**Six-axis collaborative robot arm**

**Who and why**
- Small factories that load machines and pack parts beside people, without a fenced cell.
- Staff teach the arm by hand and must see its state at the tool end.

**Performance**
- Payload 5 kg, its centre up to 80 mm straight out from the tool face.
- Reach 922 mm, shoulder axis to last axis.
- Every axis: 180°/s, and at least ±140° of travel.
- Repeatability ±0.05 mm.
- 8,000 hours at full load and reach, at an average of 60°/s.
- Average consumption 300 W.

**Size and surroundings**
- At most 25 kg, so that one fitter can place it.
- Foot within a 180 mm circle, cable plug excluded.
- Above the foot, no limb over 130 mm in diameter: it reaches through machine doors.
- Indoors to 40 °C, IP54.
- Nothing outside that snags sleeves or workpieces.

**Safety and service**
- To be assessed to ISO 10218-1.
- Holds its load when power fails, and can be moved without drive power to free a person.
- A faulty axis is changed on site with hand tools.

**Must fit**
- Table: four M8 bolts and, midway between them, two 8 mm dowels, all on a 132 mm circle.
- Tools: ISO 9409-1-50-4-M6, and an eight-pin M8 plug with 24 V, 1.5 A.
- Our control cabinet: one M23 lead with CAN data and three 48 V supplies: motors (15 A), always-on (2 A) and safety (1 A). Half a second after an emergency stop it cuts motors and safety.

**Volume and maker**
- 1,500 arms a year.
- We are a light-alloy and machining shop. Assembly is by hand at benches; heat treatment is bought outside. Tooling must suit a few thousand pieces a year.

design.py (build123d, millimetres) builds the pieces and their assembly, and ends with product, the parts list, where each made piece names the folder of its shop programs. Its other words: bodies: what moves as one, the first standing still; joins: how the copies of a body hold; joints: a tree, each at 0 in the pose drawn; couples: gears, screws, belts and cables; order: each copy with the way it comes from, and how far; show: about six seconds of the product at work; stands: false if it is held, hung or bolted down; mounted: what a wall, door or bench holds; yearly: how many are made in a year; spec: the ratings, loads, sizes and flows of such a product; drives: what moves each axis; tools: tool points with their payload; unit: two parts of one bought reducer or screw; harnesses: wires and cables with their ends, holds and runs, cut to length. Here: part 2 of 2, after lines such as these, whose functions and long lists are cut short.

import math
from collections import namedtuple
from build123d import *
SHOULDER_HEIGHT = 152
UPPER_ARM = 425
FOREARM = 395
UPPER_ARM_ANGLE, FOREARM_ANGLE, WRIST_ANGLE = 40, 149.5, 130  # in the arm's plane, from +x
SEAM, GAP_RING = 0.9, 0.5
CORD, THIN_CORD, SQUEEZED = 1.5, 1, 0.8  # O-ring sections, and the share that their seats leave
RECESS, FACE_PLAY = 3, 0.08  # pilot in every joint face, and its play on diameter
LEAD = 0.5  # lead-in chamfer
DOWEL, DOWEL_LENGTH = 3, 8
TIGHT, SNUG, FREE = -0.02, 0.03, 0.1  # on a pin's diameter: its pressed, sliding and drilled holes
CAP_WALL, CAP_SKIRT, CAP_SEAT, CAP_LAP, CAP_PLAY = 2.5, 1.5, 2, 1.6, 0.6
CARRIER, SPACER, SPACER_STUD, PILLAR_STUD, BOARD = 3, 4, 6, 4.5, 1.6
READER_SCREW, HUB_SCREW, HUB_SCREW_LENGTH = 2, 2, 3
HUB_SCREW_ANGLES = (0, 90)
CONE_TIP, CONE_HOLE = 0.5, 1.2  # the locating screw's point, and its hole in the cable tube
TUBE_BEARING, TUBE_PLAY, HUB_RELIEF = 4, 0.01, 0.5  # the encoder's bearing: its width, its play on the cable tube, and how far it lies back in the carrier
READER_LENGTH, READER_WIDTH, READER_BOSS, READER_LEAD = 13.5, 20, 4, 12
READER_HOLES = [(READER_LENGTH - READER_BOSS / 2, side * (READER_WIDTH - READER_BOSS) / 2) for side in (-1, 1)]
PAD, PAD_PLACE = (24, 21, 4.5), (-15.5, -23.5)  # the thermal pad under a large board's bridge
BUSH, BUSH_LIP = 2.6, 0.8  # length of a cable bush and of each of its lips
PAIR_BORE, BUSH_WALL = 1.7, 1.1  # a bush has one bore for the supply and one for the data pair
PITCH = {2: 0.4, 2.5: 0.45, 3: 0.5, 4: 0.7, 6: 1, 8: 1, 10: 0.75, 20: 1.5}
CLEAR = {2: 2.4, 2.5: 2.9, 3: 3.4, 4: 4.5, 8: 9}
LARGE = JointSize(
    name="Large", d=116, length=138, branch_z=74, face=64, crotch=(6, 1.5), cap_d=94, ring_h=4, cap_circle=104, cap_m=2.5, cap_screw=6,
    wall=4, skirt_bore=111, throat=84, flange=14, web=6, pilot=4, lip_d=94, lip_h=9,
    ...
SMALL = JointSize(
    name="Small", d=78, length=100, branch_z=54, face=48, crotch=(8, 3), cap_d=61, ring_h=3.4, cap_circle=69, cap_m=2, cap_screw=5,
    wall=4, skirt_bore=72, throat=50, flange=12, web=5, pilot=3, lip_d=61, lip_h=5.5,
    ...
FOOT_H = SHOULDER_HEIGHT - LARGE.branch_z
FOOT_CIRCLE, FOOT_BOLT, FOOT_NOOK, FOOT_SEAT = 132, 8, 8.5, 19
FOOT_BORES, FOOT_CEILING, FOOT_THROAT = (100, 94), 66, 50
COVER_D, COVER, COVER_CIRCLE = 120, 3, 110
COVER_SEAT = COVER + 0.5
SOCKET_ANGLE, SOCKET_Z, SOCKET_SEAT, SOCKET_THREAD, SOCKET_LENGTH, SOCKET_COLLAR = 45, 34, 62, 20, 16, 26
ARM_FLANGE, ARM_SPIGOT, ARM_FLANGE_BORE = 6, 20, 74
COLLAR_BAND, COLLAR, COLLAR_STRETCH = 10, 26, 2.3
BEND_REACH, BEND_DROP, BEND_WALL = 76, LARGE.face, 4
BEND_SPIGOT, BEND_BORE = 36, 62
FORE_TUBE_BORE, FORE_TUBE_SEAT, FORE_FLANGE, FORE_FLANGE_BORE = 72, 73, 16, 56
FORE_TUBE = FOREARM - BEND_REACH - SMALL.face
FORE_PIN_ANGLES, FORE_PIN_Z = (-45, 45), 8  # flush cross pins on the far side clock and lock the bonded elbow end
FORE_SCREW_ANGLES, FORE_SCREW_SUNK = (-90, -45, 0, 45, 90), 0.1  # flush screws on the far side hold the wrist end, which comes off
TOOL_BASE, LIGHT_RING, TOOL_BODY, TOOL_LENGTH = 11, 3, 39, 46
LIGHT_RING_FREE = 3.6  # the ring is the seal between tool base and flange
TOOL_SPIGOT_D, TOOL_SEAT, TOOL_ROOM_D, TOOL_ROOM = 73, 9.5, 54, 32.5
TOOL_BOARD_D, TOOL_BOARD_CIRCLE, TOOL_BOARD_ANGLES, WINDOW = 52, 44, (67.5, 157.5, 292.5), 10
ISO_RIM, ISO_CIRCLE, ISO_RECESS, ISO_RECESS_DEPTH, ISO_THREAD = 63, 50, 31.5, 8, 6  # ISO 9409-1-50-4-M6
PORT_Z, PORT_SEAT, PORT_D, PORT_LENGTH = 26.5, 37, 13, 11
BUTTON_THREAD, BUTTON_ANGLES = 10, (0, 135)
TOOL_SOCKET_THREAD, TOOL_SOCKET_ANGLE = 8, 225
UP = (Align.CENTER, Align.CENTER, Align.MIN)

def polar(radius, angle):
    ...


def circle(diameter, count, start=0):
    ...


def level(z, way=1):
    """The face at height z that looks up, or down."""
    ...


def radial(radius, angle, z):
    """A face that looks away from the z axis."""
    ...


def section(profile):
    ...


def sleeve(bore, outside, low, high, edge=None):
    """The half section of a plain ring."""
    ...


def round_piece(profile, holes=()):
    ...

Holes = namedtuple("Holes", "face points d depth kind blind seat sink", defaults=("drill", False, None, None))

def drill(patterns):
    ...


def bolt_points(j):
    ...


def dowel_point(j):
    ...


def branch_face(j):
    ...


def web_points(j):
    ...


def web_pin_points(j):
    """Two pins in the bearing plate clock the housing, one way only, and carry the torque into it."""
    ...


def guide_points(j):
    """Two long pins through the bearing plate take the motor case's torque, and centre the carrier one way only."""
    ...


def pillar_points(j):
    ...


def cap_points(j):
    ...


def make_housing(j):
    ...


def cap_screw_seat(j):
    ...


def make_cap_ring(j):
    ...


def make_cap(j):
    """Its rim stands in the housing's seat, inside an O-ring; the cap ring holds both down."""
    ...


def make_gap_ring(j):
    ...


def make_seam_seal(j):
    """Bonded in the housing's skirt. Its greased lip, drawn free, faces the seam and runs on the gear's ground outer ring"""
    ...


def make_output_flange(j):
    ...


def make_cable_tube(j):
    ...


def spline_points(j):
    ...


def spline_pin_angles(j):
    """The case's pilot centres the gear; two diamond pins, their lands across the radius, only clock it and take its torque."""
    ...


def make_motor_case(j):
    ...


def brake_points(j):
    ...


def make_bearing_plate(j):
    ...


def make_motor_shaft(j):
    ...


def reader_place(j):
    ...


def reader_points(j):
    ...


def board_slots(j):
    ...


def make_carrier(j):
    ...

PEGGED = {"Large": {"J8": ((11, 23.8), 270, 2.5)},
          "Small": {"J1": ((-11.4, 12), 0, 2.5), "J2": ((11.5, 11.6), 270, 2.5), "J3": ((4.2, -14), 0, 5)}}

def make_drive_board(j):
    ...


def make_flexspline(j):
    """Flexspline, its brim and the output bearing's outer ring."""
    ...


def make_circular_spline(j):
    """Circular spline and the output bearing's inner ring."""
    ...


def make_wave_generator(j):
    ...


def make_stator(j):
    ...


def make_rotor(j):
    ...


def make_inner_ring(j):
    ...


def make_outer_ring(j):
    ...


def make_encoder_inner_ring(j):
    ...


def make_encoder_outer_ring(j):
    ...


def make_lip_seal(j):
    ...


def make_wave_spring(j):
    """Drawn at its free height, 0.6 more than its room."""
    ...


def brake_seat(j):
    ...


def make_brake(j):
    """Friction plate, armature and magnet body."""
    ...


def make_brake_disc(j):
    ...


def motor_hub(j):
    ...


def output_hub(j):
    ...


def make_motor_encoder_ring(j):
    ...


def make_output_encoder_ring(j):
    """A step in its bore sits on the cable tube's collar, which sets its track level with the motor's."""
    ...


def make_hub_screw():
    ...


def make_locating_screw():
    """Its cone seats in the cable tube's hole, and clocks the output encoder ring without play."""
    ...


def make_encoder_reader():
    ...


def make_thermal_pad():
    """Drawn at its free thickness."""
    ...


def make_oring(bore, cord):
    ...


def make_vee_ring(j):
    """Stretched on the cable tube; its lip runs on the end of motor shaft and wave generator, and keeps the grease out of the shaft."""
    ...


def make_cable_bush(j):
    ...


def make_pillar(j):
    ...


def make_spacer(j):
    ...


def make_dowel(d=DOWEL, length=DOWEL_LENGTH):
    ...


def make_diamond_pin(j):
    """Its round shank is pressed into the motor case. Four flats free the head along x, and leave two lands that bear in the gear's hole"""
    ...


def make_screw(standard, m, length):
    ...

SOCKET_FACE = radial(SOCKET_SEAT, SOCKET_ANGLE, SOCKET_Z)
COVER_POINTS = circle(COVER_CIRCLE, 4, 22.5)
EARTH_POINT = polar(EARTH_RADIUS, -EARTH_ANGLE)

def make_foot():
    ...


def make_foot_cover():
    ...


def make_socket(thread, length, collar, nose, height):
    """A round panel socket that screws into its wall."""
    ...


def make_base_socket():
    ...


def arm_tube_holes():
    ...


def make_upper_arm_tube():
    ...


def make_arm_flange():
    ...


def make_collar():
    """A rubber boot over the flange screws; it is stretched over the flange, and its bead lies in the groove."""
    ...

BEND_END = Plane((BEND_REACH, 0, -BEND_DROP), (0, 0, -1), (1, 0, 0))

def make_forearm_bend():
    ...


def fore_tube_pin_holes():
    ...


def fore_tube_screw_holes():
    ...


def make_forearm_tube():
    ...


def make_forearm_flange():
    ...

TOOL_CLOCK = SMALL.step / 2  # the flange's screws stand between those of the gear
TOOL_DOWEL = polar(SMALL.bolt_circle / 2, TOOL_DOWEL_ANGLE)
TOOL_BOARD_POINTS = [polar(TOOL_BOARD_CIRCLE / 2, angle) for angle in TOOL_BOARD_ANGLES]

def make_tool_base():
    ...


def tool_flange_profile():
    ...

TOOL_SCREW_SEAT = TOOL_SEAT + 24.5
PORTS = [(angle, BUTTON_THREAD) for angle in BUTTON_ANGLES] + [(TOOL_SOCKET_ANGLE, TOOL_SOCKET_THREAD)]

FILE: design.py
def tool_flange_holes():
    face, r = level(TOOL_LENGTH), SMALL.d / 2
    return [Holes(level(TOOL_SEAT, -1), [(TOOL_DOWEL[0], -TOOL_DOWEL[1])], DOWEL + SNUG, DOWEL_LENGTH / 2 + 0.5, "ream", True),
            Holes(face, circle(ISO_CIRCLE, 4, 45), ISO_THREAD, 8, "tap", True),
            Holes(face, [(ISO_CIRCLE / 2, 0)], ISO_THREAD, 7, "ream", True),
            Holes(face, bolt_points(SMALL), CLEAR[SMALL.m], TOOL_LENGTH - TOOL_SEAT, seat=(6, TOOL_LENGTH - TOOL_SCREW_SEAT)),
            *[Holes(radial(r, angle, PORT_Z), [(0, 0)], thread, r - TOOL_ROOM_D / 2 + 1, "tap", seat=(PORT_D, r - PORT_SEAT)) for angle, thread in PORTS]]


def make_tool_flange():
    floor = TOOL_LENGTH - ISO_RECESS_DEPTH
    with BuildPart() as flange:
        revolve(section(tool_flange_profile()), Axis.Z)
        Cylinder(TOOL_ROOM_D / 2, TOOL_ROOM, align=UP, mode=Mode.SUBTRACT)
        revolve(section([(0, floor), (ISO_RECESS, floor), (ISO_RECESS, TOOL_LENGTH - LEAD), (ISO_RECESS + 2 * LEAD, TOOL_LENGTH), (0, TOOL_LENGTH)]), Axis.Z, mode=Mode.SUBTRACT)
        with PolarLocations(SMALL.bolt_circle / 2, SMALL.bolts):  # windows from the lamps to the light ring
            Box(20, WINDOW, TOOL_BASE + LIGHT_RING - 0.5, align=UP, mode=Mode.SUBTRACT)
        drill(tool_flange_holes())
    return flange.part


def make_light_ring():
    """Drawn at its free height."""
    return round_piece([(TOOL_SPIGOT_D + 0.4, 0), (SMALL.d - 0.1, 0), (SMALL.d - 0.2, LIGHT_RING_FREE), (TOOL_SPIGOT_D + 0.5, LIGHT_RING_FREE, 0.3)])


def make_tool_board():
    return round_piece(sleeve(SMALL.board_hole, TOOL_BOARD_D, 0, BOARD), [Holes(level(BOARD), TOOL_BOARD_POINTS, 2.7, BOARD)])


def make_button():
    return round_piece([(0, -PORT_LENGTH), (BUTTON_THREAD, -PORT_LENGTH, LEAD), (BUTTON_THREAD, 0), (12, 0), (12, 1.8, LEAD), (8, 1.8), (8, 1), (7, 1), (7, 2, 0.3), (0, 2)])


def make_tool_socket():
    return make_socket(TOOL_SOCKET_THREAD, PORT_LENGTH, 11, 8, 8)


# The skeleton: where each housing, and each face that an output bolts to, stands

def heading(angle):
    x, z = polar(1, angle)
    return Vector(x, 0, z)


def housing_frame(j, crossing, axis, branch):
    return Plane(crossing - axis * j.branch_z, branch, axis).location


def point(frame, x=0, y=0, z=0):
    return [round(v, 4) for v in (frame * Pos(x, y, z)).position]


def way(frame, x=0, y=0, z=0):
    return [round(v, 7) for v in (frame * Pos(x, y, z)).position - frame.position]


BACK = Vector(0, 1, 0)
HUB = Vector(0, 0, SHOULDER_HEIGHT)
SHOULDER = HUB - BACK * (LARGE.face + LARGE.branch_z)
ELBOW = SHOULDER + heading(UPPER_ARM_ANGLE) * UPPER_ARM
WRIST_1 = ELBOW + BACK * (LARGE.branch_z + BEND_DROP) + heading(FOREARM_ANGLE) * FOREARM
WRIST_2 = WRIST_1 - BACK * (SMALL.branch_z + SMALL.face)
WRIST_3 = WRIST_2 + heading(WRIST_ANGLE) * (SMALL.branch_z + SMALL.face)

H1 = housing_frame(LARGE, HUB, Vector(0, 0, 1), -BACK)
H2 = housing_frame(LARGE, SHOULDER, -BACK, heading(UPPER_ARM_ANGLE))
H3 = housing_frame(LARGE, ELBOW, -BACK, -heading(UPPER_ARM_ANGLE))
H4 = housing_frame(SMALL, WRIST_1, BACK, -heading(FOREARM_ANGLE))
H5 = housing_frame(SMALL, WRIST_2, -heading(WRIST_ANGLE), BACK)
H6 = housing_frame(SMALL, WRIST_3, heading(WRIST_ANGLE - 90), -heading(WRIST_ANGLE))
ARM_ENDS = [h * branch_face(LARGE).location for h in (H2, H3)]
BEND = Plane(H3.position, heading(FOREARM_ANGLE), -BACK).location
FORE_START, FORE_END = BEND * BEND_END.location, H4 * branch_face(SMALL).location
TOOL_IN = Plane(H6.position, -BACK, heading(WRIST_ANGLE - 90)).location
TOOL = TOOL_IN * Rot(X=180)

# Each axis: size, frame and body of the housing, frame and body of the output, travel each way, and how far it stands from the middle of that, where its marks meet
Drive = namedtuple("Drive", "name j frame body out_frame out_body travel angle")
DRIVES = [
    Drive("J1", LARGE, H1, "shoulder", Pos(Z=FOOT_H) * Rot(Z=90), "base", 175, 0),
    Drive("J2", LARGE, H2, "upper arm", H1 * branch_face(LARGE).location, "shoulder", 175, UPPER_ARM_ANGLE - 90),
    Drive("J3", LARGE, H3, "upper arm", BEND, "forearm", 160, FOREARM_ANGLE - UPPER_ARM_ANGLE),
    Drive("J4", SMALL, H4, "forearm", H5 * branch_face(SMALL).location, "wrist 1", 175, FOREARM_ANGLE - WRIST_ANGLE),
    Drive("J5", SMALL, H5, "wrist 1", H6 * branch_face(SMALL).location, "wrist 2", 175, 90),
    Drive("J6", SMALL, H6, "wrist 2", TOOL_IN * Rot(Z=TOOL_CLOCK), "tool end", 175, 90)]
LINKS = ["base", "shoulder", "upper arm", "forearm", "wrist 1", "wrist 2", "tool end"]


# Where each copy stands: its piece, the unit that it belongs to, its body and its place

def at(frame, z, points=((0, 0),)):
    return [frame * Pos(x, y, z) for x, y in points]


SHARED = ("Dowel", "Encoder reader", "Reader screw", "Hub screw", "Locating screw", "Thermal pad")
WITH_TOOL_END = ("spacer", "board screw")  # the small joints share these with the tool board


def sized(j, piece):
    return piece if piece in SHARED else piece.capitalize() if j is SMALL and piece in WITH_TOOL_END else f"{j.name} {piece}"


def hub_screws(frame, j, hub):
    return [frame * radial(hub.shaft / 2 + HUB_SCREW_LENGTH, angle, j.encoder_z + hub.z).location for angle in HUB_SCREW_ANGLES]


def bush_places(d):
    """The lower and the upper bush; their bores are in line at the middle of the travel."""
    return d.frame * Pos(Z=-RECESS) * Rot(Z=-d.angle if d.name in ("J1", "J2") else d.angle), d.frame * Pos(Z=d.j.bush_z)


def cross_pins(frame, holes):
    return [frame * h.face.offset(-DOWEL_LENGTH).location for h in holes]


def joint_copies(d):
    j, f, o = d.j, d.frame, d.out_frame
    bearings, (lower_bush, upper_bush), (cone, flat) = at(f, j.front_z) + at(f, j.rear_z), bush_places(d), hub_screws(o, j, output_hub(j))
    output = {"Dowel": at(o, -RECESS - 3, [dowel_point(j)]), "output flange": [o], "cable tube": [o], "cable bush": [lower_bush], "output O-ring": at(o, SQUEEZED * CORD / 2),
              "flexspline": [o], "output screw": at(o, j.gear_h, bolt_points(j)), "output encoder ring": at(o, j.encoder_z), "gap ring": [o],
              "V-ring": at(o, j.wave_z), "Locating screw": at(cone, (CONE_TIP - CONE_HOLE) / 2), "Hub screw": [flat],
              "encoder inner ring": at(o, j.carrier_z + HUB_RELIEF)}
    rotor = {"motor shaft": [f], "rotor": at(f, j.stator_z), "wave generator": at(f, j.wave_z), "inner ring": bearings,
             "brake disc": at(f, j.plate_top), "motor encoder ring": at(f, j.encoder_z), "Hub screw": hub_screws(f, j, motor_hub(j))}
    fixed = {"housing": [f], "circular spline": [f], "motor case": [f], "lip seal": at(f, j.seal_z), "outer ring": bearings, "stator": at(f, j.stator_z),
             "wave spring": at(f, j.rear_z + j.bearing_h), "bearing plate": [f], "gear screw": at(f, j.plate_top - j.m - 0.5, spline_points(j)),
             "diamond pin": [f * Rot(Z=angle) * Pos(j.spline_circle / 2, 0, j.spline_top - j.torque_pin / 2) for angle in spline_pin_angles(j)],
             "torque pin": at(f, j.plate_top - j.torque_pin / 2, web_pin_points(j)),
             "guide pin": at(f, j.guide_z, guide_points(j)), "brake": at(f, j.plate_top), "brake screw": at(f, j.plate_top + brake_seat(j), brake_points(j)),
             "web screw": at(f, j.web_top, web_points(j)), "pillar": at(f, j.plate_top, pillar_points(j)), "carrier": at(f, j.carrier_z),
             "encoder outer ring": at(f, j.carrier_z + HUB_RELIEF), "cable bush": [upper_bush], "Encoder reader": [f * reader_place(j)],
             "Reader screw": at(f, j.carrier_z + CARRIER, reader_points(j)), "spacer": at(f, j.carrier_z + CARRIER, pillar_points(j)),
             "Thermal pad": at(f, j.carrier_z + CARRIER, [PAD_PLACE] * (j is LARGE)),
             "drive board": at(f, j.board_z), "board screw": at(f, j.board_z + BOARD, pillar_points(j)), "cap O-ring": at(f, j.top - CAP_SEAT / 2),
             "cap": at(f, j.top), "cap ring": at(f, j.top), "cap screw": at(f, j.top + cap_screw_seat(j), cap_points(j)),
             "seam seal": at(f, SEAM), "gear O-ring": at(f, j.spline_top + SQUEEZED * THIN_CORD / 2)}
    return [(sized(j, piece), d.name, body, places) for body, table in ((d.out_body, output), (f"{d.name} rotor", rotor), (d.body, fixed)) for piece, places in table.items()]


UNDER_FOOT = level(COVER_SEAT, -1).location
EARTH = level(FOOT_CEILING, -1).location * Pos(*EARTH_POINT)
LAYOUT = [
    ("Foot", "foot", "base", [Pos()]),
    ("Foot cover", "foot", "base", [UNDER_FOOT]),
    ("Foot O-ring", "foot", "base", at(UNDER_FOOT, -SQUEEZED * CORD / 2)),
    ("Countersunk screw", "foot", "base", at(UNDER_FOOT, COVER, COVER_POINTS)),
    ("Base socket", "foot", "base", [SOCKET_FACE.location]),
    ("Earth screw", "foot", "base", at(EARTH, 0.8)),
    *[row for d in DRIVES for row in joint_copies(d)],
    ("Upper arm tube", "arm", "upper arm", at(ARM_ENDS[0], ARM_FLANGE)),
    ("Dowel", "arm", "upper arm", cross_pins(ARM_ENDS[0] * Pos(Z=ARM_FLANGE), arm_tube_holes())),
    *[(piece, unit, "upper arm", places) for unit, end in zip(("arm root", "arm tip"), ARM_ENDS) for piece, places in (
        ("Arm flange", [end]), ("Collar", [end]), ("Arm screw", at(end, ARM_FLANGE, bolt_points(LARGE))), ("Dowel", at(end, -RECESS - 3, [dowel_point(LARGE)])))],
    ("Forearm bend", "forearm", "forearm", [BEND]),
    ("Forearm tube", "forearm", "forearm", [FORE_START]),
    ("Dowel", "forearm tube", "forearm", cross_pins(FORE_START, fore_tube_pin_holes())),
    ("Tube screw", "forearm", "forearm", [FORE_START * h.face.offset(-FORE_SCREW_SUNK).location for h in fore_tube_screw_holes()]),
    ("Forearm flange", "forearm", "forearm", [FORE_END]),
    ("Forearm screw", "forearm", "forearm", at(FORE_END, FORE_FLANGE, bolt_points(SMALL))),
    ("Dowel", "forearm", "forearm", at(FORE_END, -RECESS - 3, [dowel_point(SMALL)])),
    ("Tool base", "tool", "tool end", [TOOL_IN]),
    ("Dowel", "tool", "tool end", at(TOOL, TOOL_SEAT - DOWEL_LENGTH / 2, [TOOL_DOWEL])),
    ("Spacer", "tool", "tool end", at(TOOL, TOOL_SEAT, TOOL_BOARD_POINTS)),
    ("Tool board", "tool", "tool end", at(TOOL, TOOL_SEAT + SPACER)),
    ("Board screw", "tool", "tool end", at(TOOL, TOOL_SEAT + SPACER + BOARD, TOOL_BOARD_POINTS)),
    ("Light ring", "tool", "tool end", at(TOOL, TOOL_BASE + (LIGHT_RING - LIGHT_RING_FREE) / 2)),
    ("Tool flange", "tool", "tool end", [TOOL]),
    ("Tool screw", "tool", "tool end", at(TOOL, TOOL_SCREW_SEAT, bolt_points(SMALL))),
    ("Button", "tool", "tool end", [TOOL * radial(PORT_SEAT, angle, PORT_Z).location for angle in BUTTON_ANGLES]),
    ("Tool socket", "tool", "tool end", [TOOL * radial(PORT_SEAT, TOOL_SOCKET_ANGLE, PORT_Z).location])]

Copy = namedtuple("Copy", "name piece unit body place")
COPIES = []
for piece, unit, body, places in LAYOUT:
    for place in places:
        COPIES.append(Copy(f"{piece}-{sum(c.piece == piece for c in COPIES) + 1}", piece, unit, body, place))


def placed(piece, shape):
    return [c.place * shape for c in COPIES if c.piece == piece]


def names(unit, *pieces):
    return [c.name for piece in pieces for c in COPIES if (c.unit, c.piece) == (unit, piece)]


def own(d, *pieces):
    """The copies of these pieces in one joint."""
    return names(d.name, *(sized(d.j, piece) for piece in pieces))


# All screws go in with medium thread locker; the cap screws, which pass through ABS, have a nylon patch instead.
# In the castings M4 takes 3 N m (3.7 kN, 165 MPa under its head) and M3 1.3 N m (2.2 kN, 150 MPa); the gear screws, 12.9 into steel, take 4 and 1.7 N m (4.9 and 2.8 kN).
# By friction of 0.15 the large spline and case then hold 340 N m and the web 286 (small: 74 and 73), against 250 (44) when a brake drops at speed.
# Two hardened pins cross each of these three faces, and bear that stop without any friction.
# The bolted joint faces and the forearm tube's wrist end get anaerobic flange sealant. The wrist's peak shears a tube screw with 0.4 kN, where it bears 2.
SCREWS = {**{sized(j, "board screw"): ("ISO7380", j.board_m, 4) for j in (LARGE, SMALL)},
          "Reader screw": ("ISO7045", READER_SCREW, 6), "Countersunk screw": ("ISO10642", 3, 8), "Tube screw": ("ISO10642", SMALL.m, 10),
          "Earth screw": ("ISO4762", 4, 8), "Arm screw": ("ISO4762", LARGE.m, 16), "Forearm screw": ("ISO4762", SMALL.m, 25), "Tool screw": ("ISO4762", SMALL.m, 30),
          "Large cap screw": ("ISO7380", LARGE.cap_m, LARGE.cap_screw), "Small cap screw": ("ISO7045", SMALL.cap_m, SMALL.cap_screw),
          **{f"{j.name} brake screw": ("ISO4762", j.brake_m, j.brake_screw) for j in (LARGE, SMALL)},
          **{f"{j.name} {use} screw": ("ISO4762", j.m, length) for j in (LARGE, SMALL) for use, length in zip(("output", "gear", "web"), j.screws)}}


def screws(piece):
    return placed(piece, make_screw(*SCREWS[piece]))


# Parts list

WHITE, ORANGE, BARE = "#f3f3f1 paint", "#fa4f32 plastic", "aluminium"
# A heat treater brings the castings to T6 (yield 185 MPa) before they are machined; the shop has no furnace step for this alloy
CAST, BAR, SHEET = "aluminium A356", "aluminium 6061-T6", "aluminium 5052-H32"
# Each joint is rated by its gear: 87 and 10 N m for 10,000 hours at 2000 rpm; the gears bear 140 and 14 as a mean, 204 and 36 at peak.
# Through 100:1 at 80% the motors give 120 and 17 N m without end, and 160 and 31 for seconds; the controller limits the peaks. 3000 rpm is 180 degrees a second.
RATINGS = {"Large": dict(rated=87, peak=150, motor="1.5 N m 9 A", brake="2 N m 8 W", gear=(700, 520, 130), grams=(340, 95, 320, 30)),
           "Small": dict(rated=10, peak=28, motor="0.22 N m 1.8 A", brake="0.35 N m 4 W", gear=(240, 150, 30), grams=(70, 15, 70, 8))}


def made(name, material, finish):
    return {name: {"folder": name.lower().replace(" ", "_"), "material": material, "finish": finish}}


def bought(name, material, finish, grams, **more):
    return {"bought": name, "material": material, "finish": finish, "grams": grams, **more}


def threads(d, points, start, end, male=False):
    return [{"male": male, "d": d, "pitch": PITCH[d], "from": [x, y, start], "to": [x, y, end]} for x, y in points]


def hub_threads(hub):
    return [{"male": False, "d": HUB_SCREW, "pitch": PITCH[HUB_SCREW], "from": [*polar(hub.d / 2, angle), hub.z], "to": [*polar(hub.shaft / 2, angle), hub.z]}
            for angle in HUB_SCREW_ANGLES]


def pillar_threads(j, height, stud, depth):
    return threads(j.board_m, [(0, 0)], 0, -stud, True) + threads(j.board_m, [(0, 0)], height, height - depth)


def joint_pieces(j):
    r = RATINGS[j.name]
    gear = f"strain wave reducer size {j.gear}, 100:1, high-torque hollow hat type with crossed roller bearing"
    motor = f"frameless servo motor {j.stator_d} x {j.stack}, 48 V {r['motor']} 3000 rpm"
    brake = f"spring-applied hollow brake {j.brake_d} x {j.brake_h}, 48 V {r['brake']}"
    bearing = f"thin-section ball bearing {j.tube_bearing}-ZZ, {j.tube_d} x {j.tube_bearing_d} x {TUBE_BEARING}"
    stator, rotor, magnet, disc = r["grams"]
    pillar = "aluminium" if j is LARGE else "brass"
    units = {
        "flexspline": bought(gear, "steel", "steel", r["gear"][0]),
        "circular spline": bought(gear, "steel", "blackened steel", r["gear"][1], threads=threads(j.m, spline_points(j), j.spline_top, j.spline_top - 8)),
        "wave generator": bought(gear, "steel", "steel", r["gear"][2]),
        "stator": bought(motor, "steel", "copper", stator),
        "rotor": bought(motor, "steel", "blackened steel", rotor),
        "brake": bought(brake, "steel", "zinc steel", magnet),
        "brake disc": bought(brake, "steel", "blackened steel", disc),
        "inner ring": {"bought": f"BEARING {j.bearing}"},
        "outer ring": {"bought": f"BEARING {j.bearing}"},
        "encoder inner ring": bought(bearing, "steel", "steel", 1.5),
        "encoder outer ring": bought(bearing, "steel", "steel", 2),
        **{name: {"bought": f"hardened dowel pin ISO 8734 {j.m} x {length}", "material": "steel", "finish": "steel"}
           for name, length in (("guide pin", j.guide_pin), ("torque pin", j.torque_pin))},
        "diamond pin": {"bought": f"hardened diamond locating pin {j.m} x {j.torque_pin}, head g6, shank m6", "material": "steel", "finish": "steel"},
        **{f"{use} O-ring": {"bought": f"ORING {bore}x{cord}"} for use, (bore, cord) in j.orings.items()},
        "V-ring": bought(f"V-ring seal for a shaft of {j.tube_d}, NBR", "rubber NBR", "black rubber", 0.5),
        "lip seal": bought(f"shaft seal {j.track_d} x {j.seal_d} x {j.seal_h} NBR", "rubber NBR", "black rubber", j.seal_h - 2),
        "wave spring": bought(f"wave spring washer for bearing {j.bearing}", "spring steel", "blackened steel", 0.5, flexible=True),
        "motor encoder ring": bought(f"magnetic encoder ring {j.tube_d + 28} on set-screw hub, 17 bit", "aluminium", "dark grey plastic", j.tube_d - 1,
                                     threads=hub_threads(motor_hub(j))),
        "output encoder ring": bought(f"absolute magnetic encoder ring {j.tube_d + 16} on set-screw hub, 19 bit", "aluminium", "dark grey plastic", 4,
                                      threads=hub_threads(output_hub(j))),
        "cable bush": bought(f"slit cable grommet, bores {j.bundle} and {PAIR_BORE}, for a hole of {j.bush_hole} in a wall of {BUSH - 2 * BUSH_LIP}", "rubber EPDM", "black rubber", 0.5),
        "spacer": bought(f"hexagon pillar M{j.board_m} x {SPACER}, male-female", "steel", "zinc steel", 1.1 if j is LARGE else 0.7,
                         threads=pillar_threads(j, SPACER, SPACER_STUD, SPACER - 1)),
        "pillar": bought(f"hexagon pillar M{j.board_m} x {j.pillar}, male-female", pillar, pillar, 2, threads=pillar_threads(j, j.pillar, PILLAR_STUD, 6))}
    pieces = {sized(j, name): unit for name, unit in units.items()}
    for name, material, finish in (
            ("housing", CAST, WHITE), ("cap", "ABS", "#f3f3f1 plastic"), ("cap ring", "ABS", ORANGE),
            ("gap ring", "acetal (POM)", "dark grey plastic"), ("output flange", BAR, BARE), ("cable tube", "stainless steel 304", "stainless steel"),
            ("motor case", BAR, BARE), ("bearing plate", BAR, BARE), ("motor shaft", "alloy steel 42CrMo4", "steel"), ("carrier", BAR, BARE),
            ("seam seal", "rubber NBR", "black rubber"), ("drive board", "FR4", "green plastic")):
        pieces |= made(sized(j, name), material, finish)
    return pieces


PIECES = {
    **made("Foot", CAST, WHITE), **made("Foot cover", SHEET, BARE), **joint_pieces(LARGE), **joint_pieces(SMALL),
    **made("Upper arm tube", BAR, WHITE), **made("Arm flange", BAR, BARE), **made("Collar", "rubber EPDM", "#b2b3b5 rubber"),
    **made("Forearm bend", CAST, WHITE), **made("Forearm tube", BAR, WHITE), **made("Forearm flange", BAR, BARE),
    **made("Tool base", BAR, BARE), **made("Tool flange", BAR, BARE), **made("Light ring", "silicone", "#c9ced2 rubber"), **made("Tool board", "FR4", "green plastic"),
    "Encoder reader": bought("dual-track magnetic encoder read head, 3.3 V, with lead", "FR4", "black plastic", 3, threads=threads(READER_SCREW, READER_HOLES, 0, -4.5)),
    "Base socket": bought("M23 panel socket with O-ring, 63 V, 3 pins of 28 A, earth and 4 signal pins", "brass", "chrome", 60,
                          threads=threads(SOCKET_THREAD, [(0, 0)], 0, -SOCKET_LENGTH, True)),
    "Tool socket": bought("M8 panel socket with O-ring, 8 pins, 30 V 1.5 A", "brass", "chrome", 6, threads=threads(TOOL_SOCKET_THREAD, [(0, 0)], 0, -PORT_LENGTH, True)),
    "Button": bought("sealed metal push button 10 mm, 24 V 0.1 A", "stainless steel", "stainless steel", 5, threads=threads(BUTTON_THREAD, [(0, 0)], 0, -PORT_LENGTH, True)),
    "Thermal pad": bought("soft insulating thermal gap pad {} x {} x {}, 6 W/mK".format(*PAD), "silicone", "#8f98a3 rubber", 8),
    "Locating screw": bought(f"set screw with cone point ISO 4027 M{HUB_SCREW} x {HUB_SCREW_LENGTH}", "steel", "blackened steel", 0.05,
                             threads=threads(HUB_SCREW, [(0, 0)], 0, (HUB_SCREW - CONE_TIP) / 2 - HUB_SCREW_LENGTH, True)),
    "Hub screw": {"bought": f"ISO4026 M{HUB_SCREW}x{HUB_SCREW_LENGTH}"},
    "Foot O-ring": {"bought": f"ORING {FOOT_BORES[0]}x{CORD}"},
    "Dowel": {"bought": f"ISO2338 {DOWEL}x{DOWEL_LENGTH}"},
    **{name: {"bought": f"{standard} M{m}x{length}", "finish": "blackened steel" if standard == "ISO4762" else "stainless steel"}
       for name, (standard, m, length) in SCREWS.items()}}

OUTPUT_LINKS = ["Foot-1", "Large housing-1", "Forearm bend-1", "Small housing-2", "Small housing-3", "Tool base-1"]


def joint_joins(d, link):
    """The rear bearing's outer ring floats, and the encoder's bearing slides off the cable tube with its carrier."""
    pairs = [("stator", "motor case", "glue"), ("rotor", "motor shaft", "glue"), ("wave generator", "motor shaft", "press"), ("lip seal", "motor case", "press"),
             ("cable tube", "output flange", "press"), ("encoder outer ring", "carrier", "glue"),
             ("seam seal", "housing", "glue"), ("V-ring", "cable tube", "press")]  # the V-ring grips by its own stretch
    return [*[[*own(d, a, b), how] for a, b, how in pairs],
            *[[ring, *own(d, "motor shaft"), "press"] for ring in own(d, "inner ring")],
            *[[pin, *own(d, "motor case"), "press"] for pin in own(d, "diamond pin")],
            *[[pin, *own(d, "bearing plate"), "press"] for pin in own(d, "torque pin", "guide pin")],
            *[[pad, *own(d, "carrier"), "glue"] for pad in own(d, "Thermal pad")],  # by its own adhesive face
            [*own(d, "Dowel"), link, "press"], [own(d, "outer ring")[0], *own(d, "motor case"), "glue"]]


def pinned(unit, *spigots):
    pins = names(unit, "Dowel")
    return [[pin, spigots[len(spigots) * k // len(pins)], "press"] for k, pin in enumerate(pins)]

# Both ends of the upper arm and the forearm's elbow end are bonded with epoxy, which also seals their seams and pin holes. The elbow's peak shears the bend's bond with 0.8 MPa.
JOINS = [
    *[join for d, link in zip(DRIVES, OUTPUT_LINKS) for join in joint_joins(d, link)],
    ["Arm flange-1", "Upper arm tube-1", "glue"], ["Arm flange-2", "Upper arm tube-1", "glue"], *pinned("arm", "Arm flange-1", "Arm flange-2"),
    ["Forearm bend-1", "Forearm tube-1", "glue"], *pinned("forearm tube", "Forearm bend-1"),
    *[[*names(unit, "Dowel"), seat, "press"] for unit, seat in (
        ("arm root", "Large housing-2"), ("arm tip", "Large housing-3"), ("forearm", "Small housing-1"), ("tool", "Tool base-1"))]]


# Order of assembly

def put(copies, frame, travel, **more):
    """A step along a frame's z; a negative travel comes from below."""
    return {"put": copies, "from": way(frame, z=math.copysign(1, travel)), "travel": abs(travel), **more}


def group(name, first, *steps):
    return {"group": name, "steps": [{"put": first}, *steps]}


def one_by_one(copies, travel, **more):
    """Each along its own axis."""
    return [put([c.name], c.place, travel, **more) for c in COPIES if c.name in copies]


def bench_steps(d):
    """The module is built aside with its reader and board, plugged up, run in and calibrated; it stays whole from then on.
    The press's punch holds each diamond pin by its flats, and so sets its lands across the radius.
    Both bearings are pressed on by their inner rings, against the shaft's other end. The slit bushes are closed round the threaded wires."""
    f, far = d.frame, d.j.length
    front, rear = (list(rings) for rings in zip(own(d, "inner ring"), own(d, "outer ring")))
    deck = [own(d, "pillar"), [f"@{d.name} carrier"], own(d, "spacer", "Thermal pad"), own(d, "cable bush")[1:], own(d, "drive board"), own(d, "board screw")]
    return [
        group(f"{d.name} housing", own(d, "housing"), put(own(d, "seam seal"), f, -10)),
        group(f"{d.name} shaft", own(d, "motor shaft"), put(front, f, -40), put(own(d, "rotor"), f, far)),
        group(f"{d.name} plate", own(d, "bearing plate"), put(own(d, "torque pin", "guide pin"), f, 20)),
        group(f"{d.name} output", own(d, "cable tube"), put(own(d, "V-ring"), f, -30), put(own(d, "output flange"), f, -20)),
        group(f"{d.name} carrier", own(d, "carrier"), put(own(d, "encoder inner ring", "encoder outer ring"), f, -10),
              put(own(d, "Encoder reader"), f, -10), put(own(d, "Reader screw"), f, 15)),
        group(f"{d.name} module", own(d, "motor case"), put(own(d, "diamond pin"), f, -20),
              *[put(copies, f, far) for copies in (own(d, "lip seal"), [f"@{d.name} shaft"], own(d, "stator"), rear, own(d, "wave spring"), [f"@{d.name} plate"])],
              put(own(d, "gear O-ring"), f, -20), put(own(d, "wave generator", "flexspline", "circular spline"), f, -40),
              *[put(copies, f, far) for copies in (own(d, "gear screw"), own(d, "brake", "brake disc"), own(d, "brake screw"), own(d, "motor encoder ring"))],
              put(own(d, "output O-ring"), f, -10), put([f"@{d.name} output"], f, -far), put(own(d, "output encoder ring"), f, 20),
              *one_by_one(own(d, "Locating screw", "Hub screw"), 10), put(own(d, "cable bush")[:1], f, -10), *[put(copies, f, 40) for copies in deck])]


def module_steps(d):
    """The module goes on the link that its output is screwed to. A small one's screws are set in from the side, under the bearing plate, whose rim the key just passes."""
    j, far, bolts = d.j, d.j.length + 10, own(d, "output screw")
    sideways = [{"put": [bolt], "path": [way(d.frame, z=j.screws[0] + 5), way(d.out_frame, x / 2, y / 2), way(d.frame, z=far)]} for bolt, (x, y) in zip(bolts, bolt_points(j))]
    dowel, module, straight, ring = (put(copies, d.frame, far) for copies in (own(d, "Dowel"), [f"@{d.name} module"], bolts, own(d, "gap ring")))
    return [dowel, module, *(sideways if j is SMALL else [straight]), ring]


def web_step(d):
    """With the housing over the module, the driver passes beside board and carrier. These screws alone part the axis."""
    return put(own(d, "web screw"), d.frame, d.j.length + 10)


def mounting_steps(d, housing=None):
    return [*module_steps(d), put([housing or f"@{d.name} housing"], d.frame, d.j.length + 10), web_step(d)]


def flange_steps(unit, end, flange, screw):
    """A tube's flange is screwed to its empty housing before the tube is there."""
    return [put(names(unit, piece), end, 40) for piece in ("Dowel", flange, screw)]


def closing_steps(d):
    return [put(own(d, piece), d.frame, 20) for piece in ("cap", "cap O-ring", "cap ring", "cap screw")]


J1, J2, J3, J4, J5, J6 = DRIVES
ORDER = [
    *[step for d in DRIVES for step in bench_steps(d)],
    group("arm tube", ["Upper arm tube-1"], *[put([f"Collar-{k + 1}"], end, -40) for k, end in enumerate(ARM_ENDS)]),
    group("arm tip", ["@J3 housing"], *flange_steps("arm tip", ARM_ENDS[1], "Arm flange", "Arm screw")),
    group("upper arm", ["@J2 housing"], *flange_steps("arm root", ARM_ENDS[0], "Arm flange", "Arm screw"),
          put(["@arm tube"], ARM_ENDS[0], 40), put(["@arm tip"], ARM_ENDS[1], -40),
          *one_by_one(names("arm", "Dowel"), 15, aside={f"Collar-{k + 1}": way(end, z=COLLAR) for k, end in enumerate(ARM_ENDS)})),
    group("forearm tube", ["Forearm bend-1"], put(["Forearm tube-1"], FORE_START, BEND_SPIGOT + 10), *one_by_one(names("forearm tube", "Dowel"), 15),
          *module_steps(J3)),
    group("forearm", ["@J4 housing"], *flange_steps("forearm", FORE_END, "Forearm flange", "Forearm screw"), put(["@forearm tube"], FORE_END, 30),
          *one_by_one(names("forearm", "Tube screw"), 15)),
    group("wrist", ["Tool base-1"], put(names("tool", "Dowel"), TOOL, 15), *mounting_steps(J6),
          *[put(names("tool", piece), TOOL, 20) for piece in ("Spacer", "Tool board", "Board screw")], *mounting_steps(J5), *module_steps(J4)),
    group("tool flange", ["Tool flange-1"], put(["Light ring-1"], TOOL, -15), *one_by_one(names("tool", "Button", "Tool socket"), 20)),
    {"put": ["Foot-1"]}, put(["Base socket-1"], SOCKET_FACE.location, 40), put(["Earth screw-1"], EARTH, FOOT_H),
    *mounting_steps(J1), *[put(names("foot", piece), UNDER_FOOT, 15) for piece in ("Foot O-ring", "Foot cover", "Countersunk screw")],
    *mounting_steps(J2, "@upper arm"),
    put(["@forearm"], H3, -LARGE.length), web_step(J3),
    put(["@wrist"], H4, -SMALL.length), web_step(J4),
    put(["@tool flange"], TOOL, 40), put(names("tool", "Tool screw"), TOOL, 50),
    *[step for d in DRIVES for step in closing_steps(d)]]


# Wiring

POWER = ["GND", "+48V"]
RAILS = ["AUX", "SAFE"]
CAN = ["CANH", "CANL"]
TOOL_POWER = ["AUX", "GND"]
PHASES = ["U", "V", "W"]
BRAKE = ["COIL", "BRAKE"]
ENCODER = ["+3V3", "GND", "SCK", "MISO", "CS_MOTOR", "CS_OUTPUT"]
TOOL_IO = ["AI", "AO", "DI1", "DI0", "+24V_TOOL", "DO1", "DO0", "GND"]
TOOL_SUPPLY = ["+24V_TOOL", "GND"]  # these have two wires each, to carry 1.5 A
BASE_PINS = {"+48V": "1", "PE": "2", "GND": "3", "AUX": "4", "SAFE": "A", "CANH": "C", "CANL": "D"}  # M23 power insert, 8 poles; B stays free

# Rails and what hangs on them:
#   +48V, the motors' bus, 15 A without end and 30 A for two seconds: from the control box (15 A time-lag fuse; brake resistor on the arm's side of its
#     contactor) through the base socket, then from board to board on AWG18 silicone (16 A) and XT30 plugs (15 A, 30 at peak). At full speed, lifting the
#     rated load with shoulder, elbow and wrist takes 14.6 A, all six at their rating 24 A, and one large joint at its peak 12.3 A; the controller caps the sum.
#     AUX and SAFE, in the same bundle, add 2% to the heat of these two wires.
#     The wrist (2.5 A at its rating, 6 A contacts, AWG22 silicone) hangs on J8 of the elbow's board, behind its 5 A fuse.
#     Over 57 V each board shuts its bridge off by itself, so that a braking motor cannot pump the bus up.
#   AUX, 48 V 1.2 A: from the box ahead of its contactor, behind a 2 A fuse. No stop opens it: controllers, encoders, CAN and the tool stay on.
#   SAFE, 48 V 0.8 A: from the box's safety relay, behind a 1 A fuse. It feeds the six brakes, and it alone the gate drivers.
#     On an emergency stop the drives brake under control; half a second later the relay opens +48V and SAFE. Neither a motor nor AUX can feed SAFE,
#     so the bridges go dead and the brakes close whatever the controllers do.
#   +12V, 0.05 A: made from SAFE on each drive board, for the gate drivers of bridge and brake switch.
#   +3V3, 0.15 A: made from AUX on each drive board, for its controller and encoder reader.
#   +24V: made from AUX on the tool board, for its logic, the lamps and the tool.
#   +24V_TOOL, 1.5 A: the tool socket, behind an electronic fuse that limits at 1.7 A, opens after 11 ms and tries again.
#   Each motor (large 9 A and 12 at peak, on 15 A contacts; small 1.8 A and 3.2, on 6 A): the bridge of its drive board, J3, by its own leads.
#   Each brake (48 V): that board's switch Q7, J5. Each encoder reader: J4.
#   Teaching buttons and tool socket: J3, J4 and J2 of the tool board. CAN is a twisted pair with its own plugs and bush bores, and ends in 120 ohms on the tool board.
# To move the arm without drive power, the box's keyed hold-to-run switch feeds SAFE with the contactor open, and one chosen joint opens its brake and
# shorts its motor, so that it sinks slowly. If box or firmware has failed, the button SW1 under each cap opens that brake straight from AUX while it is held,
# with the link propped; without mains, a 48 V pack on the base socket gives AUX.
BUS_SOCKETS = {"Large": {"J1": POWER, "J2": POWER, "J6": CAN, "J7": CAN, "J8": POWER + RAILS, "J9": RAILS, "J10": RAILS},
               "Small": {"J1": POWER + RAILS, "J2": POWER + RAILS, "J6": CAN, "J7": CAN}}
COLOURS = ["red", "black", "white", "yellow", "green", "blue"]
TOOL_COLOURS = ["white", "brown", "green", "yellow", "red", "grey", "blue", "black"]
HEAVY, LIGHT = "AWG18 silicone", "AWG22 silicone"
PAIR = {"CANH": ("AWG26 flex white", 0.05), "CANL": ("AWG26 flex blue", 0.05)}
# Free lengths: from a socket to the upper bush, of supply and data pair down the cable tube, from the lower bush to a socket of the neighbour, and of a module's own leads
CUTS = {"Large": dict(J1=15, J9=30, J8=34, J6=22, tube=121, pair=120, J2=68, J10=72, J7=78, motor=(31, 30), brake=41, encoder=30),
        "Small": dict(J1=28, J6=20, tube=88, pair=88, J2=70, J7=60, motor=(26, 25), brake=37, encoder=27)}
# Where the runs from the branch pass the board's edge, across it
LANES = {"Large": dict(J2=-5, J10=7, J7=15), "Small": dict(J2=-4, J7=1)}
TOOL_LEAD = 65

# One end of a bus section: its form, the nets of its pins, its run to the first hold, and the marks of those pins
End = namedtuple("End", "form nets run marks", defaults=["1234"])


def plug(d, ref, **more):
    if pegs := PEGGED[d.j.name].get(ref):
        more["out"] = way(d.frame, *polar(1, pegs[1]))
    return {"board": own(d, "drive board")[0], "ref": ref, **more}


def wires(nets, size, amps, colours=COLOURS):
    return [[net, f"a.{pin}", f"b.{pin}", f"{size} {colour}", amps] for pin, (net, colour) in enumerate(zip(nets, colours), 1)]


def supply(size, amps):
    return {"+48V": (f"{size} red", amps), "GND": (f"{size} black", amps), "AUX": ("AWG24 flex yellow", 1.2), "SAFE": ("AWG26 flex orange", 0.8)}


def bus_end(d, ref, after, *run):
    return End(plug(d, ref, keyed="each lead reaches only its own socket", after=after), BUS_SOCKETS[d.j.name][ref], list(run))


def branch_ends(d, lengths, hold, after):
    """From sockets at a board's notch down over the web into the branch, to a hold beyond it."""
    j, x = d.j, d.j.plate_d / 2
    way_down = [(x - 3, j.board_z - 1), (x + 2, j.carrier_z - 5), (x + 9, j.web_top + 2)]
    return [bus_end(d, ref, after, length, *[point(d.frame, x, LANES[j.name][ref], z) for x, z in way_down], hold) for ref, length in lengths.items()]


def bus_section(name, after, cores, near, far, holds, *middle):
    """Each wire runs from the pin of its net at the near ends to that at the far ones."""
    ends = {f"{side}{k}": end for side, some in (("a", near), ("b", far)) for k, end in enumerate(some, 1)}
    pins = {net: [f"{key}.{end.marks[end.nets.index(net)]}" for key, end in ends.items() if net in end.nets] for net in cores}
    runs = [{"via": [key, *end.run]} for key, end in ends.items()] + list(middle)
    return {"name": f"{name} CAN" if cores is PAIR else name, "after": after, "ends": {key: end.form for key, end in ends.items()}, "holds": holds,
            "wires": [[net, *pins[net], *core] for net, core in cores.items()],
            "runs": [run | {"cover": "twisted"} if cores is PAIR else run for run in runs]}


def through_joint(d, name, cores, refs, far, holds=(), *middle):
    """From a joint's board down its cable tube, where it twists between two bushes. It is threaded at the bench, with its plugs on."""
    cuts, x = CUTS[d.j.name], d.j.pair_x if cores is PAIR else d.j.supply_x
    bushes = {key: {"by": bush, "after": bush, "at": point(place, x, 0, BUSH / 2), "along": way(place, z=-1)}
              for key, bush, place in zip(("out", "top"), own(d, "cable bush"), bush_places(d))}
    near = [bus_end(d, ref, own(d, "board screw")[0], cuts[ref], "top") for ref in refs]
    return bus_section(name, own(d, "output encoder ring")[0], cores, near, far, bushes | dict(holds), {"via": ["top", cuts["pair" if cores is PAIR else "tube"], "out"]}, *middle)


def to_neighbour(d, name, other, cores, refs, far_refs):
    """Through a joint to the board of the housing that its output is bolted to; the plugs go into the branch ahead of the module."""
    return through_joint(d, name, cores, refs, branch_ends(other, {ref: CUTS[d.j.name][ref] for ref in far_refs}, "out", own(d, "gap ring")[0]))


def joint_leads(d):
    """Plugged at the bench. They lie in their slots, the motor's tied to a pillar, inside the outline that passes the housing's web."""
    j, f, board, cuts = d.j, d.frame, own(d, "board screw")[0], CUTS[d.j.name]
    motor, coil, reader = (f * Rot(Z=angle) for radius, angle in board_slots(j))
    rises = [[point(f, *polar(*slot), z) for z in (j.board_z + BOARD + 1, low)] for slot, low in zip(board_slots(j), (j.case_top + 3, j.carrier_z, j.board_z))]
    tie = {"tie": own(d, "pillar")[3], "after": board, "at": point(motor, j.guide_r, -1, j.plate_top + j.pillar / 2), "along": way(f, z=-1)}
    ways = [[cuts["motor"][0], rises[0][0], "tie", cuts["motor"][1], rises[0][1]], [cuts["brake"], *rises[1]], [cuts["encoder"], *rises[2]]]
    starts = [motor * radial((j.stator_d - 3) / 2, 0, j.stator_z + j.stack + j.winding / 2).location,
              coil * radial(j.brake_d / 2, 0, j.encoder_z - 3).location, reader * Pos(j.reader_r + READER_LEAD, 0, j.carrier_z)]
    leads = [("motor", "stator", "J3", wires(PHASES, *(("AWG16 PTFE", 9) if j is LARGE else ("AWG22 PTFE", 1.8)), ["yellow", "green", "blue"])),
             ("brake", "brake", "J5", wires(BRAKE, "AWG28 PTFE", 0.2)), ("encoder", "Encoder reader", "J4", wires(ENCODER, "AWG30 PTFE", 0.05))]
    return [{"name": f"{d.name} {name}", "after": own(d, unit)[0], "runs": [["a", *run, "b"]], "wires": cores, "holds": {"tie": tie} if "tie" in run else {},
             "ends": {"a": plug(d, ref, after=board),
                      "b": {"on": own(d, unit)[0], "by": "lead", "at": point(start), "out": way(start, z=1), "row": way(start, y=1)}}}
            for (name, unit, ref, cores), start, run in zip(leads, starts, ways)]


def soldered(copy, place, length, pitch):
    return {"on": copy, "by": "solder", "at": point(place, z=-length), "out": way(place, z=-1), "row": way(place, y=1), "pitch": pitch}


def taped(copy, frame, bore, z, along, cores):
    """On the wall of a bore, pressed on from its mouth; the data pair lies across from the supply."""
    return {"by": "tape", "on": copy, "at": point(frame, 0, (1 if cores is PAIR else -1) * (bore / 2 - 2.5), z), "along": way(frame, z=along)}


def base_harness(cores, refs, row, length):
    socket = SOCKET_FACE.location * Pos(X=row)
    end = End(soldered("Base socket-1", socket, SOCKET_LENGTH, 3), list(cores), [length, point(socket, 8, 0, 8 - SOCKET_SEAT), "out"], [BASE_PINS[net] for net in cores])
    return through_joint(J1, "Base", cores, refs, [end])


def earthed(harness):
    harness["ends"]["earth"] = {"on": "Earth screw-1", "by": "ring M4", "at": point(EARTH), "out": way(EARTH, y=1), "row": way(EARTH, z=1)}
    harness["runs"].append(["b1", 70, "earth"])
    harness["wires"].append(["PE", f"b1.{BASE_PINS['PE']}", "earth.1", "1 mm2 green-yellow"])
    return harness


def upper_arm_harness(cores, lengths):
    """Drawn into the bonded link, and taped through its two empty housings. Its plugs hang out of their cap ends while the modules go in."""
    holds = {"root": taped("Arm flange-1", ARM_ENDS[0], ARM_FLANGE_BORE, ARM_SPIGOT, 1, cores),
             "tip": taped("Arm flange-2", ARM_ENDS[1], ARM_FLANGE_BORE, ARM_SPIGOT, -1, cores)}
    ends = [branch_ends(d, lengths, hold, own(d, "web screw")[0]) for d, hold in ((J2, "root"), (J3, "tip"))]
    return bus_section("Upper arm", "@arm tip", cores, *ends, holds, {"via": ["root", 275, "tip"], "cover": "braid"})


def forearm_harness(cores, ref, at_tip):
    """Its tail is drawn through the link and taped before the elbow's module is seated; unplugged, it comes away with the tube."""
    holds = {"mouth": taped("Forearm bend-1", FORE_START, BEND_BORE, FORE_PIN_Z, 1, cores),
             "middle": taped("Forearm tube-1", FORE_START, FORE_TUBE_BORE, FORE_TUBE / 2, 1, cores),
             "tip": taped("Forearm tube-1", FORE_END, FORE_TUBE_BORE, 2 * FORE_FLANGE + 4, -1, cores)}
    harness = through_joint(J3, "Forearm", cores, [ref], branch_ends(J4, at_tip, "tip", own(J4, "web screw")[0]), holds,
                            {"via": ["out", 125, point(BEND, 20, 0, -45), "mouth"]}, {"via": ["mouth", 129, "middle", 101, "tip"], "cover": "braid"})
    harness["wires"] = [[net.replace("+48V", "WRIST>+48V"), *rest] for net, *rest in harness["wires"]]
    return harness


def tool_harness(cores, ref, tool_ref, length):
    end = End({"board": "Tool board-1", "ref": tool_ref, "after": names("tool", "Board screw")[0]}, list(cores),
              [length, point(bush_places(J6)[0], SMALL.pair_x if cores is PAIR else SMALL.supply_x, 0, RECESS - TOOL_SEAT - SPACER - BOARD), "out"])
    return through_joint(J6, "Tool", cores, [ref], [end])


def tool_leads():
    ports = [c for c in COPIES if c.piece in ("Button", "Tool socket")]
    socket = [[net, f"a.{pin}", f"b.{k + 1}", f"AWG28 PTFE {TOOL_COLOURS[k]}", 0.75] for pin, net in enumerate(TOOL_IO + TOOL_SUPPLY, 1) for k in [TOOL_IO.index(net)]]
    leads = [(ref, wires([key, "GND"], "AWG28 PTFE", 0.01), 3) for ref, key in (("J3", "KEY1"), ("J4", "KEY2"))] + [("J2", socket, 0.9)]
    return [{"name": c.name.replace("-", " ") + " lead", "after": names("tool", "Board screw")[0], "runs": [["a", TOOL_LEAD, "b"]], "wires": cores,
             "ends": {"a": {"board": "Tool board-1", "ref": ref, "keyed": "label"}, "b": soldered(c.name, c.place, PORT_LENGTH, pitch)}}
            for c, (ref, cores, pitch) in zip(ports, leads)]


HARNESSES = [
    earthed(base_harness(supply(HEAVY, 15), ["J1", "J9"], -2, 85)), base_harness(PAIR, ["J6"], 5, 78),
    to_neighbour(J2, "Shoulder", J1, supply(HEAVY, 15), ["J1", "J9"], ["J2", "J10"]), to_neighbour(J2, "Shoulder", J1, PAIR, ["J6"], ["J7"]),
    upper_arm_harness(supply(HEAVY, 11), dict(J2=102, J10=112)), upper_arm_harness(PAIR, dict(J7=102)),
    forearm_harness(supply(LIGHT, 5), "J8", dict(J2=114)), forearm_harness(PAIR, "J6", dict(J7=110)),
    to_neighbour(J4, "Wrist 1", J5, supply(LIGHT, 4), ["J1"], ["J2"]), to_neighbour(J4, "Wrist 1", J5, PAIR, ["J6"], ["J7"]),
    to_neighbour(J5, "Wrist 2", J6, supply(LIGHT, 3), ["J1"], ["J2"]), to_neighbour(J5, "Wrist 2", J6, PAIR, ["J6"], ["J7"]),
    tool_harness({net: (f"{LIGHT} {colour}", 0.9) for net, colour in zip(TOOL_POWER, ("yellow", "black"))}, "J1", "J1", 25), tool_harness(PAIR, "J6", "J5", 28),
    *[lead for d in DRIVES for lead in joint_leads(d)], *tool_leads()]

if __name__ == "__main__":
    assembly = Compound(children=[
        *placed("Foot", make_foot()),  # Foot
        *placed("Foot cover", make_foot_cover()),  # Foot cover
        *placed("Foot O-ring", make_oring(FOOT_BORES[0], CORD)),  # Foot O-ring
        *placed("Base socket", make_base_socket()),  # Base socket
        *placed("Upper arm tube", make_upper_arm_tube()),  # Upper arm tube
        *placed("Arm flange", make_arm_flange()),  # Arm flange
        *placed("Collar", make_collar()),  # Collar
        *placed("Forearm bend", make_forearm_bend()),  # Forearm bend
        *placed("Forearm tube", make_forearm_tube()),  # Forearm tube
        *placed("Forearm flange", make_forearm_flange()),  # Forearm flange
        *placed("Tool base", make_tool_base()),  # Tool base
        *placed("Tool board", make_tool_board()),  # Tool board
        *placed("Light ring", make_light_ring()),  # Light ring
        *placed("Tool flange", make_tool_flange()),  # Tool flange
        *placed("Button", make_button()),  # Button
        *placed("Tool socket", make_tool_socket()),  # Tool socket
        *placed("Large housing", make_housing(LARGE)),  # Large housing
        *placed("Large cap", make_cap(LARGE)),  # Large cap
        *placed("Large cap ring", make_cap_ring(LARGE)),  # Large cap ring
        *placed("Large gap ring", make_gap_ring(LARGE)),  # Large gap ring
        *placed("Large output flange", make_output_flange(LARGE)),  # Large output flange
        *placed("Large cable tube", make_cable_tube(LARGE)),  # Large cable tube
        *placed("Large motor case", make_motor_case(LARGE)),  # Large motor case
        *placed("Large bearing plate", make_bearing_plate(LARGE)),  # Large bearing plate
        *placed("Large motor shaft", make_motor_shaft(LARGE)),  # Large motor shaft
        *placed("Large carrier", make_carrier(LARGE)),  # Large carrier
        *placed("Large drive board", make_drive_board(LARGE)),  # Large drive board
        *placed("Large flexspline", make_flexspline(LARGE)),  # Large flexspline
        *placed("Large circular spline", make_circular_spline(LARGE)),  # Large circular spline
        *placed("Large wave generator", make_wave_generator(LARGE)),  # Large wave generator
        *placed("Large stator", make_stator(LARGE)),  # Large stator
        *placed("Large rotor", make_rotor(LARGE)),  # Large rotor
        *placed("Large inner ring", make_inner_ring(LARGE)),  # Large inner ring
        *placed("Large outer ring", make_outer_ring(LARGE)),  # Large outer ring
        *placed("Large lip seal", make_lip_seal(LARGE)),  # Large lip seal
        *placed("Large wave spring", make_wave_spring(LARGE)),  # Large wave spring
        *placed("Large brake", make_brake(LARGE)),  # Large brake
        *placed("Large brake disc", make_brake_disc(LARGE)),  # Large brake disc
        *placed("Large motor encoder ring", make_motor_encoder_ring(LARGE)),  # Large motor encoder ring
        *placed("Large output encoder ring", make_output_encoder_ring(LARGE)),  # Large output encoder ring
        *placed("Large output O-ring", make_oring(*LARGE.orings["output"])),  # Large output O-ring
        *placed("Large gear O-ring", make_oring(*LARGE.orings["gear"])),  # Large gear O-ring
        *placed("Large cap O-ring", make_oring(*LARGE.orings["cap"])),  # Large cap O-ring
        *placed("Large V-ring", make_vee_ring(LARGE)),  # Large V-ring
        *placed("Large seam seal", make_seam_seal(LARGE)),  # Large seam seal
        *placed("Large encoder inner ring", make_encoder_inner_ring(LARGE)),  # Large encoder inner ring
        *placed("Large encoder outer ring", make_encoder_outer_ring(LARGE)),  # Large encoder outer ring
        *placed("Large guide pin", make_dowel(LARGE.m, LARGE.guide_pin)),  # Large guide pin
        *placed("Large torque pin", make_dowel(LARGE.m, LARGE.torque_pin)),  # Large torque pin
        *placed("Large diamond pin", make_diamond_pin(LARGE)),  # Large diamond pin
        *placed("Large cable bush", make_cable_bush(LARGE)),  # Large cable bush
        *placed("Large pillar", make_pillar(LARGE)),  # Large pillar
        *placed("Large spacer", make_spacer(LARGE)),  # Large spacer
        *placed("Thermal pad", make_thermal_pad()),  # Thermal pad
        *screws("Large board screw"),  # Large board screw
        *screws("Large output screw"),  # Large output screw
        *screws("Large gear screw"),  # Large gear screw
        *screws("Large web screw"),  # Large web screw
        *screws("Large brake screw"),  # Large brake screw
        *screws("Large cap screw"),  # Large cap screw
        *placed("Small housing", make_housing(SMALL)),  # Small housing
        *placed("Small cap", make_cap(SMALL)),  # Small cap
        *placed("Small cap ring", make_cap_ring(SMALL)),  # Small cap ring
        *placed("Small gap ring", make_gap_ring(SMALL)),  # Small gap ring
        *placed("Small output flange", make_output_flange(SMALL)),  # Small output flange
        *placed("Small cable tube", make_cable_tube(SMALL)),  # Small cable tube
        *placed("Small motor case", make_motor_case(SMALL)),  # Small motor case
        *placed("Small bearing plate", make_bearing_plate(SMALL)),  # Small bearing plate
        *placed("Small motor shaft", make_motor_shaft(SMALL)),  # Small motor shaft
        *placed("Small carrier", make_carrier(SMALL)),  # Small carrier
        *placed("Small drive board", make_drive_board(SMALL)),  # Small drive board
        *placed("Small flexspline", make_flexspline(SMALL)),  # Small flexspline
        *placed("Small circular spline", make_circular_spline(SMALL)),  # Small circular spline
        *placed("Small wave generator", make_wave_generator(SMALL)),  # Small wave generator
        *placed("Small stator", make_stator(SMALL)),  # Small stator
        *placed("Small rotor", make_rotor(SMALL)),  # Small rotor
        *placed("Small inner ring", make_inner_ring(SMALL)),  # Small inner ring
        *placed("Small outer ring", make_outer_ring(SMALL)),  # Small outer ring
        *placed("Small lip seal", make_lip_seal(SMALL)),  # Small lip seal
        *placed("Small wave spring", make_wave_spring(SMALL)),  # Small wave spring
        *placed("Small brake", make_brake(SMALL)),  # Small brake
        *placed("Small brake disc", make_brake_disc(SMALL)),  # Small brake disc
        *placed("Small motor encoder ring", make_motor_encoder_ring(SMALL)),  # Small motor encoder ring
        *placed("Small output encoder ring", make_output_encoder_ring(SMALL)),  # Small output encoder ring
        *placed("Small output O-ring", make_oring(*SMALL.orings["output"])),  # Small output O-ring
        *placed("Small gear O-ring", make_oring(*SMALL.orings["gear"])),  # Small gear O-ring
        *placed("Small cap O-ring", make_oring(*SMALL.orings["cap"])),  # Small cap O-ring
        *placed("Small V-ring", make_vee_ring(SMALL)),  # Small V-ring
        *placed("Small seam seal", make_seam_seal(SMALL)),  # Small seam seal
        *placed("Small encoder inner ring", make_encoder_inner_ring(SMALL)),  # Small encoder inner ring
        *placed("Small encoder outer ring", make_encoder_outer_ring(SMALL)),  # Small encoder outer ring
        *placed("Small guide pin", make_dowel(SMALL.m, SMALL.guide_pin)),  # Small guide pin
        *placed("Small torque pin", make_dowel(SMALL.m, SMALL.torque_pin)),  # Small torque pin
        *placed("Small diamond pin", make_diamond_pin(SMALL)),  # Small diamond pin
        *placed("Small cable bush", make_cable_bush(SMALL)),  # Small cable bush
        *placed("Small pillar", make_pillar(SMALL)),  # Small pillar
        *screws("Small output screw"),  # Small output screw
        *screws("Small gear screw"),  # Small gear screw
        *screws("Small web screw"),  # Small web screw
        *screws("Small brake screw"),  # Small brake screw
        *screws("Small cap screw"),  # Small cap screw
        *placed("Encoder reader", make_encoder_reader()),  # Encoder reader
        *placed("Spacer", make_spacer(SMALL)),  # Spacer
        *placed("Dowel", make_dowel()),  # Dowel
        *placed("Hub screw", make_hub_screw()),  # Hub screw
        *placed("Locating screw", make_locating_screw()),  # Locating screw
        *screws("Board screw"),  # Board screw
        *screws("Reader screw"),  # Reader screw
        *screws("Countersunk screw"),  # Countersunk screw
        *screws("Earth screw"),  # Earth screw
        *screws("Arm screw"),  # Arm screw
        *screws("Forearm screw"),  # Forearm screw
        *screws("Tube screw"),  # Tube screw
        *screws("Tool screw"),  # Tool screw
    ])

product = {
    "name": "Six-axis collaborative robot arm, 5 kg, 922 mm",
    "yearly": 1500,
    "pieces": PIECES,
    "bodies": {body: [c.name for c in COPIES if c.body == body] for body in LINKS + [f"{d.name} rotor" for d in DRIVES]},
    "joins": JOINS,
    "joints": [*[{"name": d.name, "type": "hinge", "on": on, "moves": moves, "at": point(d.frame), "axis": way(d.frame, z=1),
                  "range": [-d.travel - d.angle, d.travel - d.angle]} for d, on, moves in zip(DRIVES, LINKS, LINKS[1:])],
               *[{"name": f"{d.name} rotor", "type": "hinge", "on": d.body, "moves": f"{d.name} rotor", "at": point(d.frame, z=d.j.front_z),
                  "axis": way(d.frame, z=1)} for d in DRIVES]],
    # The flexspline turns against the rotor; at J1 and J2 it stands on the inner link, and the housing turns.
    "couples": [{"follows": f"{d.name} rotor", "drive": d.name, "ratio": 100 if d in (J1, J2) else -100,
                 "between": own(d, "wave generator", "flexspline"), "unit": True} for d in DRIVES],
    "drives": [{"joint": d.name, "by": own(d, "stator", "rotor"), "rated": RATINGS[d.j.name]["rated"], "peak": RATINGS[d.j.name]["peak"],
                "speed": 180, "brake": True} for d in DRIVES],
    "tools": [{"on": "Tool flange-1", "at": point(TOOL, z=TOOL_LENGTH), "payload_kg": 5}],
    "order": ORDER,
    "harnesses": HARNESSES,
    "show": [{"move": {"J1": -35, "J2": 60, "J3": -30, "J4": -20, "J5": 0, "J6": 0}, "seconds": 1.1},
             {"move": {"J2": 80, "J3": -15, "J4": 15}, "seconds": 0.7},
             {"move": {"J2": 60, "J3": -30, "J4": -20}, "seconds": 0.6},
             {"move": {"J1": 140, "J6": -180}, "seconds": 1.6},
             {"move": {"J2": 80, "J3": -15, "J4": 15}, "seconds": 0.7},
             {"move": {"J1": 70, "J2": 35, "J3": -30, "J4": -20, "J5": -90, "J6": -90}, "seconds": 1},
             {"move": {"J1": 0, "J2": 0, "J3": 0, "J4": 0, "J5": 0, "J6": 0}, "seconds": 1}],
    "stands": False,
    "mounted": ["Foot-1"],
    # its control box, with mains, fuses and emergency stop, is a cabinet of its own.
    "spec": {"grams": 21500, "volts": 48, "watts": 300, "ip": 54, "mates": [["Tool flange-1", f"PCD {ISO_CIRCLE}"], ["Foot-1", f"PCD {FOOT_CIRCLE}"]],
             "loads": [{"on": "Tool flange-1", "newtons": 50, "way": [0, 0, -1], "at": point(TOOL, z=TOOL_LENGTH)}]},
}
